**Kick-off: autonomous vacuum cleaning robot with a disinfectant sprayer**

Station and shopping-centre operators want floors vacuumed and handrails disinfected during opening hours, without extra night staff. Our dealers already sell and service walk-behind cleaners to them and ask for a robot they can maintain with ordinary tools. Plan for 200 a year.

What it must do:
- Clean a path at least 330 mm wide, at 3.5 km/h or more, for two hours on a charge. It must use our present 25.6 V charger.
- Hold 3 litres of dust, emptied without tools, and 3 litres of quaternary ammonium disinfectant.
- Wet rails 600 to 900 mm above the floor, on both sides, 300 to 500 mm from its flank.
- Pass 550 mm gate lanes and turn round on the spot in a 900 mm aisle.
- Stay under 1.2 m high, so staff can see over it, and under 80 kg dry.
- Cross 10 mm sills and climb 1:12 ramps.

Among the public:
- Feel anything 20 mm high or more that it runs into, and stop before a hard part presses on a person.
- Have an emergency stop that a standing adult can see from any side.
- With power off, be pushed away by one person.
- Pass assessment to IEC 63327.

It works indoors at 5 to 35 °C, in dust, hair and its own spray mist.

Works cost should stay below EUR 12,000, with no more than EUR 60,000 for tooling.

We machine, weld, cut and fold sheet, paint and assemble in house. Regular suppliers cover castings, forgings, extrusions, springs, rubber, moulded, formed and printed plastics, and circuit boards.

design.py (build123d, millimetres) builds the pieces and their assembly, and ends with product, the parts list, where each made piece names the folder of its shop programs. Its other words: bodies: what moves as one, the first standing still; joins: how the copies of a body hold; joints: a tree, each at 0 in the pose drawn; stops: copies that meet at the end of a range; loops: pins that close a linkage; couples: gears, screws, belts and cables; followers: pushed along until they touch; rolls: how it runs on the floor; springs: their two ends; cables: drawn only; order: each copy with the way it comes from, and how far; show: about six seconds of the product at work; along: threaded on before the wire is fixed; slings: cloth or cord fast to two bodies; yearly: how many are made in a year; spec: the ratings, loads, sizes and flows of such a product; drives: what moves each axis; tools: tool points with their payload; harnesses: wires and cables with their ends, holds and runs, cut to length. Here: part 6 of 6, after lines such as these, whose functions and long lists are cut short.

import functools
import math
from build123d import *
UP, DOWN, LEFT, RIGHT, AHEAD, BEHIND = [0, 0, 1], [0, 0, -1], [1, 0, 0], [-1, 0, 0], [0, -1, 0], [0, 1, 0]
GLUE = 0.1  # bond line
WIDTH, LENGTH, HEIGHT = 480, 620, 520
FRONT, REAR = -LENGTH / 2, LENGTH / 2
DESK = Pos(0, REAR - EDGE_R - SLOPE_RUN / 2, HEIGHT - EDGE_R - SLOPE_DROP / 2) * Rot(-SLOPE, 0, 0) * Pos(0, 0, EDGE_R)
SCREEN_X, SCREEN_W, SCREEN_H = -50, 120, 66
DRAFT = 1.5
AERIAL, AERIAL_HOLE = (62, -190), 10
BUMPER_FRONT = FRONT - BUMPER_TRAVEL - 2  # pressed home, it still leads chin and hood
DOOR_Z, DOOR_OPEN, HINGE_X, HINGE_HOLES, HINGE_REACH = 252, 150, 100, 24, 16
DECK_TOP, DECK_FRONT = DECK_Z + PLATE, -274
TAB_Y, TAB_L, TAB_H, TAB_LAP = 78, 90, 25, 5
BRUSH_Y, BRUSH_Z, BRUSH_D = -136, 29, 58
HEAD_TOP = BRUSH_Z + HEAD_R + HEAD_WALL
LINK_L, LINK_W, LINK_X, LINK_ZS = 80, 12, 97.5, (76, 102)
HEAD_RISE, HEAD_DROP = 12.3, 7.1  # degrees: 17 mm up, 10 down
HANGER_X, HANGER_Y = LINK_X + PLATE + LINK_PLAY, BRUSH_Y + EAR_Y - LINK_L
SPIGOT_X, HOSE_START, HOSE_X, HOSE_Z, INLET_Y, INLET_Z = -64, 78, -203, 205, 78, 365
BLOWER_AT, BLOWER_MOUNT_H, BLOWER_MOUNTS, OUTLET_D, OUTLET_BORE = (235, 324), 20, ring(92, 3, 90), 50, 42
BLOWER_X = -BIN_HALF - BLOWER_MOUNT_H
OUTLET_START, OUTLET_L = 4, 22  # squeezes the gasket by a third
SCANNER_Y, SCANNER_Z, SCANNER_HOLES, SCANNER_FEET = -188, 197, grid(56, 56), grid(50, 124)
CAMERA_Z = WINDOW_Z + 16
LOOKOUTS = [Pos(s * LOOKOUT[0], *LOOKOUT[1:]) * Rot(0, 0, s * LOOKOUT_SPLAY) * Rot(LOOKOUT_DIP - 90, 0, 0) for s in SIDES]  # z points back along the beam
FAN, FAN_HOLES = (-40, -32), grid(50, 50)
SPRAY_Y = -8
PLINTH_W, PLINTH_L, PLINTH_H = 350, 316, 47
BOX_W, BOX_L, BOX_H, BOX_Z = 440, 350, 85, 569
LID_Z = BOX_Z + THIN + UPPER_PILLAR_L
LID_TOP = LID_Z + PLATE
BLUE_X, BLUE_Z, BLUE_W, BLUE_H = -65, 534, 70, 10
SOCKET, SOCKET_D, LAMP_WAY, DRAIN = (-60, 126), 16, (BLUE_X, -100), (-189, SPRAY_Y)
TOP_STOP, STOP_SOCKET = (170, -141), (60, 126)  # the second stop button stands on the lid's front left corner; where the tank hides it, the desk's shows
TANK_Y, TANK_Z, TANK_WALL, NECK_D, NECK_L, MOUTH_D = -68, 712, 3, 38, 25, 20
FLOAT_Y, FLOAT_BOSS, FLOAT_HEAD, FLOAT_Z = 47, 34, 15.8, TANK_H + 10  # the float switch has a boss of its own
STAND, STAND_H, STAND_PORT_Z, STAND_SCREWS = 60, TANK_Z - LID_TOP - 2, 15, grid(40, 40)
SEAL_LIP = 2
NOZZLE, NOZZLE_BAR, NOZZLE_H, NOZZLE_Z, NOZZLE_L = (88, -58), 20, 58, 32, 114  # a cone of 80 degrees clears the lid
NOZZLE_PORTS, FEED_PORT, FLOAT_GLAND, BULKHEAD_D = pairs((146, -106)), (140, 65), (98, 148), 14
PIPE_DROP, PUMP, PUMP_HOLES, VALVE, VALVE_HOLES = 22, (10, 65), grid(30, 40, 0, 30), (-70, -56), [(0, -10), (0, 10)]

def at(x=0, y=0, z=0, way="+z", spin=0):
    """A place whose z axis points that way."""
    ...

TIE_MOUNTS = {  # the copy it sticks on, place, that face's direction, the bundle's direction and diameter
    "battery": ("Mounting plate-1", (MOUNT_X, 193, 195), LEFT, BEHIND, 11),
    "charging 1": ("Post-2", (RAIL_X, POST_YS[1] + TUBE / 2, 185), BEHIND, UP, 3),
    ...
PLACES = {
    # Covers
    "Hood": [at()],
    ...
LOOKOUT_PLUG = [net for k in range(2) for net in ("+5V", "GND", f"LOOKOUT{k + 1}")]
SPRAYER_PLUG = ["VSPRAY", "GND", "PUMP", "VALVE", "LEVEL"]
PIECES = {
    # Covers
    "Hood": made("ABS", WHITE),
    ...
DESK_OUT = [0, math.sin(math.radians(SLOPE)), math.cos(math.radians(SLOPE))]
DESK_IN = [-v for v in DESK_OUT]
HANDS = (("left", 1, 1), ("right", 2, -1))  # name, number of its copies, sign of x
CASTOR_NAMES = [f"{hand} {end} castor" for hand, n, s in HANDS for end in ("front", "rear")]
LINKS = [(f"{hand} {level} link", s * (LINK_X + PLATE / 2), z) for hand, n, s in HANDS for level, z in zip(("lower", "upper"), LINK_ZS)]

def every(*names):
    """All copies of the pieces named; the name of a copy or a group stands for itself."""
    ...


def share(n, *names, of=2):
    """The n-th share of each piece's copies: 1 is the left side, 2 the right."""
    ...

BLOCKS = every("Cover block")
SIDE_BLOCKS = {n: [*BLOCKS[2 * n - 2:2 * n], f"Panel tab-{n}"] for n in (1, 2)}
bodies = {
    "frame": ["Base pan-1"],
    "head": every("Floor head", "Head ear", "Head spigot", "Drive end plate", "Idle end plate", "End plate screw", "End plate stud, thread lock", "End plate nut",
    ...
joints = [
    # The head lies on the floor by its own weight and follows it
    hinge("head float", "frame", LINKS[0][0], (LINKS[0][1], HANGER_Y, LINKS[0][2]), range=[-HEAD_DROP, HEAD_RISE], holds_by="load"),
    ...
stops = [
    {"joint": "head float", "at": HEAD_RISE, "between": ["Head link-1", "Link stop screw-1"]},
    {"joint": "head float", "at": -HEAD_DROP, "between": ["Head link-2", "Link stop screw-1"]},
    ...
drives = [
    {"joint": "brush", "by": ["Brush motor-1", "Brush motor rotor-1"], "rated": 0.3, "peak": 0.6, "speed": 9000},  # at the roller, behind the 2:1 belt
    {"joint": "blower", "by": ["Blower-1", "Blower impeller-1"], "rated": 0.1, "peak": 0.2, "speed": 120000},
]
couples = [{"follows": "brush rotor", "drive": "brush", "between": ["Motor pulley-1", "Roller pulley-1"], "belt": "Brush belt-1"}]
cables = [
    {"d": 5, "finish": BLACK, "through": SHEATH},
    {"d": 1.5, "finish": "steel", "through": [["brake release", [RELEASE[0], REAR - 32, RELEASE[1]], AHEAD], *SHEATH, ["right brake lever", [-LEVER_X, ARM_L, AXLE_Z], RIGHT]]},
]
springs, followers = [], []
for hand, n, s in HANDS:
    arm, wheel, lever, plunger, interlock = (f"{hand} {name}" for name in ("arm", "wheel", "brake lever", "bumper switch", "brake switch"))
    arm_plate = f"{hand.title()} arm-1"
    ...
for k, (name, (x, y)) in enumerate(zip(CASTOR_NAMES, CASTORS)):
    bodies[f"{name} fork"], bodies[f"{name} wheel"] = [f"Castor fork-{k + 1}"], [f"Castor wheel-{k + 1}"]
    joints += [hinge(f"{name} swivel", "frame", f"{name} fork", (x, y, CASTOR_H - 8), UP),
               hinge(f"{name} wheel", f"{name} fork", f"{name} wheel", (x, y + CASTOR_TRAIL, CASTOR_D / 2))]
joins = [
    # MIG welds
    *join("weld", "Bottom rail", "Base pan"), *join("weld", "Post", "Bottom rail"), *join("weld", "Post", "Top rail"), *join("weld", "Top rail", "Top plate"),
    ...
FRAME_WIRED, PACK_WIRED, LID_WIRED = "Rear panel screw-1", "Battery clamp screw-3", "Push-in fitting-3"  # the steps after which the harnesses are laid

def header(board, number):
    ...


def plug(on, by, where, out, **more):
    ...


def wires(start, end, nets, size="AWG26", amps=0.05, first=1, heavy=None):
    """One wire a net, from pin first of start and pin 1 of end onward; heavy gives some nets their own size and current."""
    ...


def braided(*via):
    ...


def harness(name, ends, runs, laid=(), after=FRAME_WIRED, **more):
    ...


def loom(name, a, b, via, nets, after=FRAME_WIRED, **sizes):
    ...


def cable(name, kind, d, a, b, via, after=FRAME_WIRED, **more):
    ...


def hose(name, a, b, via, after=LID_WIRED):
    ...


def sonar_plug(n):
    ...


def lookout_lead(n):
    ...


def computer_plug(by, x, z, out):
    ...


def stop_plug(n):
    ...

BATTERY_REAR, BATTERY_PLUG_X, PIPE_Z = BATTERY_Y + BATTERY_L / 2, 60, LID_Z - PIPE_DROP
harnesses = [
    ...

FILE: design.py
    harness("Sonars", {"board": header("Control", 3), "left": sonar_plug(1), "right": sonar_plug(2)},
            [["board", 90, [-80, -228, 360], "sonars 1", 165, [-142, -225, 375], "right"],
             ["board", 95, [-65, -230, 360], "sonars 2", 145, "sonars 3", 165, [142, -225, 375], "left"]],
            [w for hand, n, s in HANDS for w in wires("board", hand, ["+5V", "GND", f"SONAR{n}"], first=3 * n - 2)]),
    harness("Lookouts", {"board": header("Control", 12), **{hand: lookout_lead(n) for hand, n, s in HANDS}},
            [["board", 75, "lookouts"], ["lookouts", 85, [15, -266, 371], "left"], ["lookouts", 80, [-19, -266, 371], "right"]],
            [w for hand, n, s in HANDS for w in wires("board", hand, LOOKOUT_PLUG[3 * n - 3:3 * n], first=3 * n - 2)]),
    harness("Lamps", {"board": header("Control", 6), **{hand: {"board": f"Lamp board-{n}", "ref": "J1"} for hand, n, s in HANDS}},
            [["board", 95, [-135, -212, 364], "right lamp", 75, [-172, -212, 435], "right"],
             ["board", 105, [-95, -218, 358], "lamps 1", 145, "lamps 2", 100, "left lamp", 75, [172, -212, 435], "left"]],
            [[net, f"board.{2 * n - 1 + k}", f"{hand}.{k + 1}", f"AWG26 {colour}", 0.02] for hand, n, s in HANDS for k,
             (net, colour) in enumerate((("+12V", "red"), (f"LAMP{n}>LAMP", "white")))]),
    loom("Fan", header("Control", 7), plug("Cooling fan-1", "lead", (FAN[0] - 18, FAN[1] - 30, DECK_TOP + 20), AHEAD), [50, [-60, -85, 360]], ["+12V", "FAN"], amps=0.17),
    loom("Serial link", header("Control", 10), computer_plug("JST PH 3", 22, 345, AHEAD), [75, [-8, -194, 362]], ["GND", "TX>RX", "RX>TX"]),
    cable("Camera", "USB cable", 4, plug("Depth camera-1", "USB-C", (0, DECK_FRONT, CAMERA_Z), BEHIND, row=LEFT), computer_plug("USB-A", 45, 360, AHEAD), [90], amps=0.6),
    cable("Screen", "USB cable", 4, plug("Touch screen-1", "USB-C", (DESK * at(SCREEN_X, -22, -22)).position, DESK_IN, row=LEFT), computer_plug("USB-A", 62, 360, BEHIND),
          [125, [-25, 185, 435], "screen 1", 85, "screen 2", 135], amps=0.4),
    cable("Network", "Cat6 patch cable", 5, plug("Laser scanner-1", "RJ45", (-20, SCANNER_Y + 40, SCANNER_Z + 39), BEHIND, row=LEFT), computer_plug("RJ45", 32, 360, BEHIND),
          [325, [-45, -60, 235], [-140, -20, 232], [-168, 20, 232], [-166, 52, 262], "post 4", 145, [-132, 47, 360], "network", 150, [15, 20, 362]]),
    cable("Aerial", "coax", 2.8, plug("Aerial-1", "lead", (*AERIAL, HEIGHT + GLUE - 10), DOWN), computer_plug("SMA", 110, 360, AHEAD),
          [215, [60, -225, 440], [105, -225, 380]]),
    loom("Blue lamp", header("Control", 9), plug("Blue lamp-1", "JST PH 2", (BLUE_X, SPRAY_Y - PLINTH_L / 2 + 10, BLUE_Z), BEHIND, row=LEFT),
         [280, [-80, -150, 430], [*LAMP_WAY, HEIGHT]], ["+12V", "BLUE"], amps=0.08),
    harness("Sprayer lead", {"board": header("Control", 8), "socket": plug("Sprayer socket-1", "M12 5", (*SOCKET, BOX_Z - 10), DOWN)},
            [braided("board", 110, [-100, -78, 368], "sprayer 1", 145, [-92, 25, 390], "sprayer 2", 165, [-85, 135, 445], "socket")],
            wires("board", "socket", SPRAYER_PLUG, "AWG24", 0.6)),
    # In the sprayer
    loom("Sprayer socket", plug("Sprayer socket-1", "lead", (*SOCKET, BOX_Z + 12), UP), header("Sprayer", 1), [255, [-45, 100, 598], [10, 20, 585], [80, 12, 600]],
         SPRAYER_PLUG, "@box", size="AWG24", amps=0.6),
    harness("Top stop", {"a": plug("Stop socket-1", "lead", (*STOP_SOCKET, BOX_Z + 12), UP), "b": stop_plug(2)},
            [braided("a", 320, [88, 106, 596], [150, 40, 592], [172, -50, 610], "b")], wires("a", "b", ["DESK1", "TOP1", "DESK2", "TOP2"], "AWG24"), "@box"),
    loom("Pump", header("Sprayer", 2), plug("Pump-1", "lead", (PUMP[0] + 16, PUMP[1] + 62, PIPE_Z), LEFT), [70, [62, 10, 618], "pump", 110, [52, 100, 642]],
         ["VSPRAY", "PUMP_LOW"], LID_WIRED, size="AWG24", amps=0.4),
    loom("Valve", header("Sprayer", 3), plug("Spray valve-1", "lead", (VALVE[0] - 30, VALVE[1] + 14, LID_Z - 12), BEHIND),
         [100, [50, -20, 618], "valve", 110, [-70, -16, 642]], ["VSPRAY", "VALVE_LOW"], LID_WIRED,
         size="AWG24", amps=0.17),
    loom("Float socket", header("Sprayer", 4), plug("Float socket-1", "lead", (*FLOAT_GLAND, LID_TOP - 12), DOWN),
         [100, [115, 30, 620], [108, 65, 640], "float", 80, [100, 130, 626]], ["FLOAT", None, "GND"], LID_WIRED),
    cable("Float", "2x0.14 cable", 3.5, plug("Float switch-1", "lead", (0, TANK_Y + FLOAT_Y, TANK_Z + FLOAT_Z + SEAL_LIP + 10), UP),
          plug("Float socket-1", "M8 3", (*FLOAT_GLAND, LID_TOP + 8), UP, fitted_in_place=True),
          [190, [25, -30, 1000], [55, -85, 992], [82, -100, 970], "hoop", 378, [100, 60, 850], [104, 160, 760]], "Yoke screw-2",
          cores=[["FLOAT", "1", "1", "brown", 0.01], ["GND", "2", "3", "blue", 0.01]]),
    hose("Feed hose", ("Push-in fitting-3", (0, TANK_Y - STAND / 2 - 19, LID_TOP + STAND_PORT_Z), AHEAD), ("Bulkhead elbow-3", (*FEED_PORT, LID_TOP + 14), UP),
         [190, [25, -148, 672], [58, -100, 695], "stay", 260, [92, -35, 800], [135, 50, 735]], "Yoke screw-2"),
    hose("Strainer hose", ("Bulkhead elbow-3", (FEED_PORT[0] - 6, FEED_PORT[1], PIPE_Z), RIGHT), ("Strainer-1", (PUMP[0] + 69, PUMP[1], PIPE_Z), LEFT), [55]),
    hose("Valve hose", ("Pump-1", (PUMP[0] - 35, PUMP[1], PIPE_Z), RIGHT), ("Spray valve-1", (VALVE[0], VALVE[1] + 32, PIPE_Z), BEHIND), [115]),
]
for (hand, n, s), length in zip(HANDS, (193, 52)):
    (x, y), elbow = NOZZLE_PORTS[n - 1], f"Bulkhead elbow-{n}"
    harnesses += [
        hose(f"{hand.title()} branch hose", ("Spray valve-1", (VALVE[0] + 18 * s, y, PIPE_Z), [s, 0, 0]), (elbow, (x - 6 * s, y, PIPE_Z), [-s, 0, 0]), [length]),
        hose(f"{hand.title()} nozzle hose", (elbow, (x, y, LID_TOP + 14), UP), (f"Push-in fitting-{n}", (s * NOZZLE[0], NOZZLE[1], LID_TOP + NOZZLE_H + 19), UP),
             [195, [s * 120, -85, 772]], "Yoke screw-2"),
    ]


# ---------------------------------------------------------------- order of assembly

def put(names, way=None, travel=40, **more):
    step = {"put": every(*([names] if isinstance(names, str) else names)), **more}
    return {**step, "from": way, "travel": travel} if way else step


def group(name, *steps):
    return {"group": name, "steps": list(steps)}


def board_steps(name, way):
    return [put(f"{name} standoff", way, 15), put(name, way, 20), put(f"{name} screw", way, 15)]


def tie_mount_steps(*hosts):
    return [put(f"Tie mount-{k + 1}", out, 5) for k, (on, spot, out, *rest) in enumerate(TIE_MOUNTS.values()) if on in every(*hosts)]


def clamp_steps(n, way):
    return [group(f"clamp {n}", put(f"Battery clamp-{n}"), put(f"Clamp pad-{n}", DOWN, 10)), put(f"@clamp {n}", way, 80), put(f"Battery clamp screw-{n}", UP, 15)]


def drive_module_steps(hand, n, s):
    out, back = [s, 0, 0], [-s, 0, 0]
    inner, outer = ([f"Wheel bearing {race} ring-{2 * n - k}" for race in ("outer", "inner")] for k in (1, 0))
    return [
        group(f"{hand} bearing unit", put(share(n, "Bearing housing")), put(inner, back), put(share(n, "Bearing spacer"), out), put(outer, out),
              put(share(n, "Axle"), back, 110), put(share(n, "Hub shim"), out), put(share(n, "Axle key"), BEHIND, 10)),
        group(f"{hand} wheel", put(share(n, "Wheel hub")), put(share(n, "Tyre"), in_place="poured")),  # injection moulded onto the hub
        group(f"{hand} drive", put(f"{hand.title()} arm"), put(share(n, "Pivot boss"), out), put(share(n, "Outer pivot bush"), out), put(share(n, "Inner pivot bush"), back),
              put(f"@{hand} bearing unit", out, 60), put(share(n, "Housing screw"), out),
              put(share(n, "Gearhead", "Gearhead output", "Wheel motor", "Wheel brake", "Brake lever", "Wheel encoder"), back, 60), put(share(n, "Gearhead screw"), out),
              put(f"@{hand} wheel", out, 50), put(share(n, "Hub washer"), out), put(share(n, "Hub screw, thread lock"), out)),
        put(f"@{hand} drive", DOWN, 130), put(share(n, "Pivot pin"), out, 90), put(share(n, "Pivot circlip"), UP, 14),
        group(f"{hand} bump stop", put(share(n, "Spring guide")), put(share(n, "Bump buffer"), DOWN)),
        put([f"Suspension spring-{n}", f"@{hand} bump stop"], AHEAD, 50),  # they go in while the arm hangs down, and the rod holds the arm up
        group(f"{hand} spring rod", put(share(n, "Spring rod")), put(share(n, "Droop buffer"), DOWN), put(share(n, "Spring rod washer"), DOWN),
              put(share(n, "Droop stop screw, thread lock"), DOWN)),
        put(f"@{hand} spring rod", DOWN, 110), put(share(n, "Spring rod screw"), UP),
    ]


def side_panel_steps(hand, n, s):
    out, back = [s, 0, 0], [-s, 0, 0]
    return [group(f"{hand} side", put(f"{hand.title()} side panel"), put(SIDE_BLOCKS[n], back), put(f"Sonar bezel-{n + 2}", back), put(f"Sonar-{n + 2}", back),
                  put(share(n, "Side sensor"), out), put(share(n, "Panel edge"), AHEAD)),
            put(f"@{hand} side", path=[[0, 0, -TAB_LAP - 1], [90 * s, 0, 0]]), put(share(n, "Skirt screw"), out)]


# Machine screws and studs without a lock nut get medium thread lock, except thumb screws, knurled nuts and what touches ABS; G1/8 threads get PTFE tape.
# Without tools: through the door, the bag comes out in its drawer, and then the filter; the roller comes out to the right, behind the side panel (two
# coin-slot screws) and the idle end plate (two knurled nuts); the tank is filled through its screw cap.
# The knob in the rear panel frees the brakes, and the handle pushes the robot; it cannot be reset or driven until the knob is back in.
# Workshop: fuses, power board, wheels and belt behind the side panels; camera, computer and control board behind the chin (four screws).
# The battery is charged in place. To change it: the rear hatch (four screws), its three plugs and the two rear clamps come off, and it slides out by its handle.
order = [
    # The welded frame and its running gear
    put("Base pan"), put("Skirt lug", DOWN), put(["Bottom rail", "Hose saddle"], UP), put("Post", UP), put("Cross tube", UP), put("Nose rail", AHEAD), put("Top rail", UP),
    put("Top plate", UP), put("Rail rivet nut", UP, 15), put("Front rivet nut", AHEAD, 15), put("Side rivet nut", LEFT, 15), put("Cable bush", UP),
    group("brake switches", put("Brake switch bracket"), *(put(share(n, "Brake switch", "Brake switch plunger"), BEHIND) for n in (1, 2)), put("Brake switch screw", BEHIND)),
    put("@brake switches", DOWN), put("Pivot block", DOWN), put(["Pivot fork", "Left hanger", "Right hanger"], DOWN),
    put(["Brake bracket screw", "Pivot fork screw", "Hanger screw"], DOWN),
    *(step for side in HANDS for step in drive_module_steps(*side)),
    # Floor head
    group("roller", put("Roller tube"), put("Bristles", LEFT, 380)), group("drive stub", put("Drive stub"), put("Roller drive pin", BEHIND)),
    group("drive end", put("Drive end plate"), put(share(1, "Roller bearing outer ring", "Roller bearing inner ring"), RIGHT), put("Felt seal-1", RIGHT),
          put("@drive stub", RIGHT, 50), put(["Brush motor", "Brush motor rotor"], RIGHT), put("Brush motor screw", LEFT)),
    group("idle end", put("Idle end plate"), put(share(2, "Roller bearing outer ring", "Roller bearing inner ring"), LEFT), put("Felt seal-2", LEFT), put("Idle stub", LEFT)),
    group("floor head", put("Floor head"), put(["Head ear", "Head spigot"], UP), put("Hose clip-2", UP), put("Hose cuff-2", UP),
          put("Head lip", RIGHT, 390), put("End plate stud, thread lock", RIGHT), put("@drive end", LEFT, 80), put("End plate screw", LEFT),
          put("@roller", RIGHT, 430), put("@idle end", RIGHT), put("End plate nut", RIGHT), put(["Roller pulley", "Motor pulley"], LEFT),
          put("Pulley set screw", UP, 12), put("Brush belt", in_place="wound"),  # the endless belt goes on together with its pulleys
          put("Belt guard", LEFT), put("Belt guard screw", LEFT), put("Head skid", DOWN), put("Head skid screw", DOWN),
          put(share(1, "Head pin"), RIGHT, 20), put(share(2, "Head pin"), LEFT, 20),
          put(share(1, "Head link"), LEFT, 10), put(share(2, "Head link"), RIGHT, 10), put("Head pin clip", UP, 10)),
    put("@floor head", DOWN, 120), put(share(1, "Hanger pin"), LEFT, 15), put(share(2, "Hanger pin"), RIGHT, 15), put("Hanger pin clip", UP, 10),
    put("Link stop screw-1", RIGHT, 15), put("Link stop screw-2", LEFT, 15), put("Link stop nut-1", LEFT, 15), put("Link stop nut-2", RIGHT, 15),
    # Castors
    put("Castor block", DOWN), *(put(share(n, "Castor plate", "Castor fork", "Castor wheel", of=4), DOWN) for n in range(1, 5)), put("Castor screw", DOWN, 135),
    # Battery tray and sensors on the pan
    *tie_mount_steps("Base pan", "Bottom rail", "Post", "Cross tube"),
    put(every("Cliff sensor")[::2], UP), put(share(1, "Cliff sensor screw"), UP),
    put("Cliff sensor standoff", DOWN), put(every("Cliff sensor")[1::2], DOWN), put(share(2, "Cliff sensor screw"), DOWN),
    put("Battery tray", BEHIND, 380), put("Battery pad", UP), *clamp_steps(2, UP), *clamp_steps(4, UP),
    group("scanner", put("Scanner bracket"), put("Laser scanner", UP), put("Scanner screw", DOWN)), put("@scanner", UP), put("Scanner bracket screw", UP),
    put("Bumper guide", UP), *(put(share(n, "Bumper switch", "Bumper switch plunger"), UP) for n in (1, 2)), put(["Bumper guide screw", "Bumper switch screw"], UP),
    put("Bumper spring seat", UP), put(["Bumper pin", "Bumper buffer"], AHEAD, 170), put("Bumper pin washer", BEHIND, 15), put("Bumper stop screw", BEHIND, 15),
    put("Bumper spring", AHEAD, 100), put("Floor standoff", UP, 20),
    # Air path
    group("muffler", put("Muffler"), put("Muffler lining", UP, 90)),
    group("shelf", put("Shelf"), put("Shelf nut", DOWN), put("@muffler", DOWN), put(["Muffler screw", "Muffler collar"], UP), *tie_mount_steps("Shelf")),
    put("@shelf", path=[[0, 0, 3], [0, 300, 0]]), put("Shelf screw", UP),
    group("chamber top", put("Dust chamber"), put("Outlet tube", RIGHT)),
    group("blower", put(["Blower", "Blower impeller"]), put(["Blower gasket", "Blower mount"], LEFT)),
    group("dust chamber", put("Dust chamber floor"), put("Dust lid nut", AHEAD), put("Drawer guide", LEFT, 240), put("@chamber top", UP, 180),
          put("Inlet elbow", path=[[50, 0, 0], [0, 240, 0]]), put("Inlet elbow screw", RIGHT),  # its flange is bedded in sealant
          put("@blower", RIGHT), put("Blower screw", path=[[12, 0, 0], [18, 0, 12], [0, 130, 0]]), *tie_mount_steps("Dust chamber", "Dust chamber floor")),
    put("@dust chamber", path=[[0, 0, 20], [0, 280, 0]]), put("Dust chamber screw", UP),
    put("Hose clip-1", RIGHT, 100), put("Hose cuff-1", RIGHT, 100), put("Suction hose", in_place="threaded"),  # its cuffs are glued on beforehand
    put("Hose tie", in_place="tied"),
    put("Fine filter", path=[[30, 0, 0], [0, 200, 0]]),
    group("drawer", put("Bag drawer"), put("Collar holder nut", AHEAD), put("Collar holder", BEHIND), put("Collar holder screw", BEHIND), put("Dust bag", UP, 130)),
    put("@drawer", BEHIND, 220),
    group("dust lid", put("Dust lid"), put("Dust lid gasket", AHEAD)), put("@dust lid", BEHIND), put("Dust lid screw", BEHIND),
    # Boards
    group("power unit", put("Mounting plate"), put("Wheel driver", LEFT), put("Wheel driver screw", LEFT), *board_steps("Power board", LEFT),
          *tie_mount_steps("Mounting plate", "Wheel driver")),
    put("@power unit", LEFT, 90), put("Mounting plate screw", LEFT),
    group("slot floor", put("Slot floor"), put("Bumper cheek", DOWN)),
    put("@slot floor", path=[[0, 0, 46], [0, -340, 0]]), put(["Slot floor screw", "Slot tongue screw"], UP), put("Slot wall", AHEAD), put("Slot wall screw", AHEAD),
    group("lookouts", put("Lookout holder"), *(put(copy, list(-Plane(place).z_dir), 20) for copy, place in zip(every("Lookout sensor"), LOOKOUTS))),
    group("deck", put("Upper deck"), put("Deck nut", DOWN), put("Chin nut", UP), put("Depth camera", AHEAD), put("@lookouts", AHEAD),
          put(["Camera screw", "Lookout screw"], BEHIND), put(["Computer", "Cooling fan"], UP), put(["Computer screw", "Fan screw"], UP),
          *board_steps("Control board", UP), *board_steps("Lamp board", UP), *tie_mount_steps("Upper deck")),
    put("@deck", path=[[0, 0, 5], [0, -300, 0]]), put("Deck screw", UP),
    group("rear panel", put("Rear panel"), put(["Hinge nut", "Battery hatch nut", "Main switch"], AHEAD), put("Main switch nut", BEHIND), put("Charge inlet", BEHIND),
          put(["Release bush", "Release knob"], BEHIND, 50), put(["Charge inlet nut", "Release nut"], AHEAD, 50)),
    put("@rear panel", BEHIND, 60), put("Rear panel screw", BEHIND),
    # Battery
    put("Battery", BEHIND, 360), *clamp_steps(1, BEHIND), *clamp_steps(3, BEHIND), put("Battery hatch", BEHIND), put("Battery hatch screw", BEHIND),
    # Covers
    group("chin", put("Chin"), put(BLOCKS[4:], UP), put(["Window bezel", *share(1, "Sonar bezel")], BEHIND), put("Camera window", AHEAD),
          put(share(1, "Sonar"), [0, math.cos(math.radians(DRAFT)), math.sin(math.radians(DRAFT))]),
          *(put(copy, list(Plane(place).z_dir)) for copy, place in zip(every("Chin plug"), PLACES["Chin plug"]))),
    put("@chin", AHEAD, 330), put("Chin screw", DOWN, 37),
    group("carrier", put("Bumper carrier"), put("Bumper nut", BEHIND), put(["Toe strip", "Bumper standoff"], AHEAD), put("Toe strip screw, thread lock", BEHIND),
          put("Toe rubber", DOWN)),
    put("@carrier", AHEAD), put("Bumper pin screw, thread lock", AHEAD), put("Bumper cover", AHEAD, 90), put("Bumper cover screw", AHEAD),
    group("door", put("Service door"), put(["Latch housing", "Latch knob"], BEHIND), put("Latch nut", AHEAD), put("Latch cam", AHEAD),
          *(put(share(n, "Hinge frame leaf", "Hinge door leaf"), BEHIND) for n in (1, 2)), put("Door screw", BEHIND), put("Door nut", AHEAD)),
    put("@door", BEHIND, 60), put("Hinge screw", BEHIND),
    group("hood", put("Hood"), put("Corner lens", DOWN, 80), put(["Vent grille", "Aerial", "Lead collar"], UP), put("Touch screen", DESK_OUT),
          put(share(1, "Stop button", "Stop button head"), DESK_OUT), put(["Reset button", "Reset button head"], DESK_OUT),
          put(["Stop button nut-1", "Reset button nut"], DESK_IN), put("Stop button contacts-1", DESK_IN)),
    put("@hood", UP, 110), put(["Hood screw", "Lower pillar"], UP),
    *(step for side in HANDS for step in side_panel_steps(*side)),
    # Sprayer
    put("Plinth gasket", UP, 60), group("plinth", put("Plinth"), put("Blue lamp", AHEAD)), put("@plinth", UP, 60),
    *(group(f"{hand} box side", put(share(n, "Box side")), put(share(n, "Box nut")[::2], AHEAD), put(share(n, "Box nut")[1::2], BEHIND)) for hand, n, s in HANDS),
    group("box", put("Sprayer box"), put("@left box side", UP, 100), put("@right box side", UP, 100), put(share(1, "Box screw"), BEHIND), put(share(2, "Box screw"), AHEAD),
          put(["Sprayer socket", "Stop socket"], DOWN), put(["Sprayer socket nut", "Drip tray"], UP, 100), put("Drain tube", DOWN),
          put("Push handle", BEHIND), put("Push handle screw", AHEAD)),
    put("@box", UP), put("Upper pillar", UP),
    group("pump", put("Pump"), put("Strainer", LEFT)),
    group("lid", put("Sprayer lid"), put(["Tank stand", "Nozzle post", "Bulkhead elbow", "Float socket"], UP), put(["Tank stand screw", "Nozzle post screw", "Bulkhead nut"], DOWN),
          put("@pump", DOWN), put(["Spray valve", "Lid gasket"], DOWN), put("Pump and valve screw", UP), *board_steps("Sprayer board", DOWN), *tie_mount_steps("Sprayer lid"),
          put(share(2, "Stop button", "Stop button head"), UP), put("Stop button nut-2", DOWN), put("Stop button contacts-2", DOWN),
          put("Tank stay-1", LEFT, 15), put("Tank stay-2", RIGHT, 15), put(share(1, "Tank stay screw"), LEFT, 15), put(share(2, "Tank stay screw"), RIGHT, 15),
          put("Spray nozzle-1", LEFT), put("Spray nozzle-2", RIGHT), put(["Push-in fitting-1", "Push-in fitting-2"], UP, 10), put("Push-in fitting-3", AHEAD)),
    put("@lid", UP, 80), put("Sprayer lid screw", UP),
    group("tank", put("Tank"), put("Filler neck", UP), put("Tank seal-1", DOWN), put("Tank seal-2", UP), put("Float switch", UP, 210)), put("@tank", UP, 230),
    group("yoke", put("Tank yoke"), put(share(1, "Yoke insert"), LEFT), put(share(2, "Yoke insert"), RIGHT), put("Guard hoop", UP),
          put("Hoop screw-1", LEFT), put("Hoop screw-2", RIGHT)),
    put("@yoke", UP, 110), put("Yoke screw-1", LEFT), put("Yoke screw-2", RIGHT), put("Tank cap", UP, 20),
]

product = {
    "name": "Autonomous vacuum cleaning robot with disinfectant sprayer",
    "yearly": 200,
    "pieces": {name: entry if "bought" in entry else {"folder": name.lower().replace(" ", "_"), **entry} for name, entry in PIECES.items()},
    "bodies": bodies,
    "joins": joins,
    "joints": joints,
    "stops": stops,
    "loops": [{"between": [name, "head"], "at": [x, HANGER_Y + LINK_L, z], "axis": LEFT} for name, x, z in LINKS[1:]],
    "couples": couples,
    "cables": cables,
    "followers": followers,
    "springs": springs,
    "slings": [["Suction hose-1", "frame", "head"]],  # a hose that stretches as the head floats, and carries nothing
    "drives": drives,
    "rolls": {"along": AHEAD, "wheels": [["left wheel", "Tyre-1"], ["right wheel", "Tyre-2"], *([f"{name} wheel", f"Castor wheel-{k + 1}"] for k, name in enumerate(CASTOR_NAMES))]},
    "tools": [{"on": "Tank stand-1", "at": [0, TANK_Y, TANK_Z - NECK_L], "payload_kg": 3}],  # a full tank
    "harnesses": harnesses,
    "order": order,
    "show": [
        {"light": True, "seconds": 0.5},
        {"move": {"roll": 500, "brush": 2160, "blower": 4320}, "seconds": 2.5, "steady": True},
        {"move": {"roll": 650, "brush": 2880, "blower": 5760, "head float": HEAD_RISE}, "seconds": 0.8, "steady": True},
        {"move": {"roll": 800, "brush": 3600, "blower": 7200, "head float": 0}, "seconds": 0.8, "steady": True},
        {"move": {"roll": 825, "bumper": 25}, "seconds": 0.3},
        {"move": {"bumper": 0}, "seconds": 1},
        {"move": {"roll": 1075, "brush": 4680, "blower": 9360}, "seconds": 1.3, "steady": True},
        {"move": {"latch": 90}, "seconds": 0.3},
        {"move": {"door": DOOR_OPEN}, "seconds": 0.8},
    ],
    "spec": {"size": [WIDTH, REAR - BUMPER_FRONT, None], "grams": 70000, "volts": 25.6, "watts": 420, "run_hours": 2,
             "loads": [{"in": "Dust chamber-1", "bar": 0.08}, {"in": "Nozzle post-1", "bar": 4}],
             "flows": [{"of": "air", "bar": 0.08, "in": [SPIGOT_X, BRUSH_Y, HEAD_TOP + 5], "out": [BLOWER_X + OUTLET_START + 5, *BLOWER_AT]},
                       {"of": "water", "bar": 4, "in": [*NOZZLE, LID_TOP + NOZZLE_H + 15], "out": [NOZZLE[0] + NOZZLE_L, NOZZLE[1], LID_TOP + NOZZLE_Z], "bore": 3}]},
}
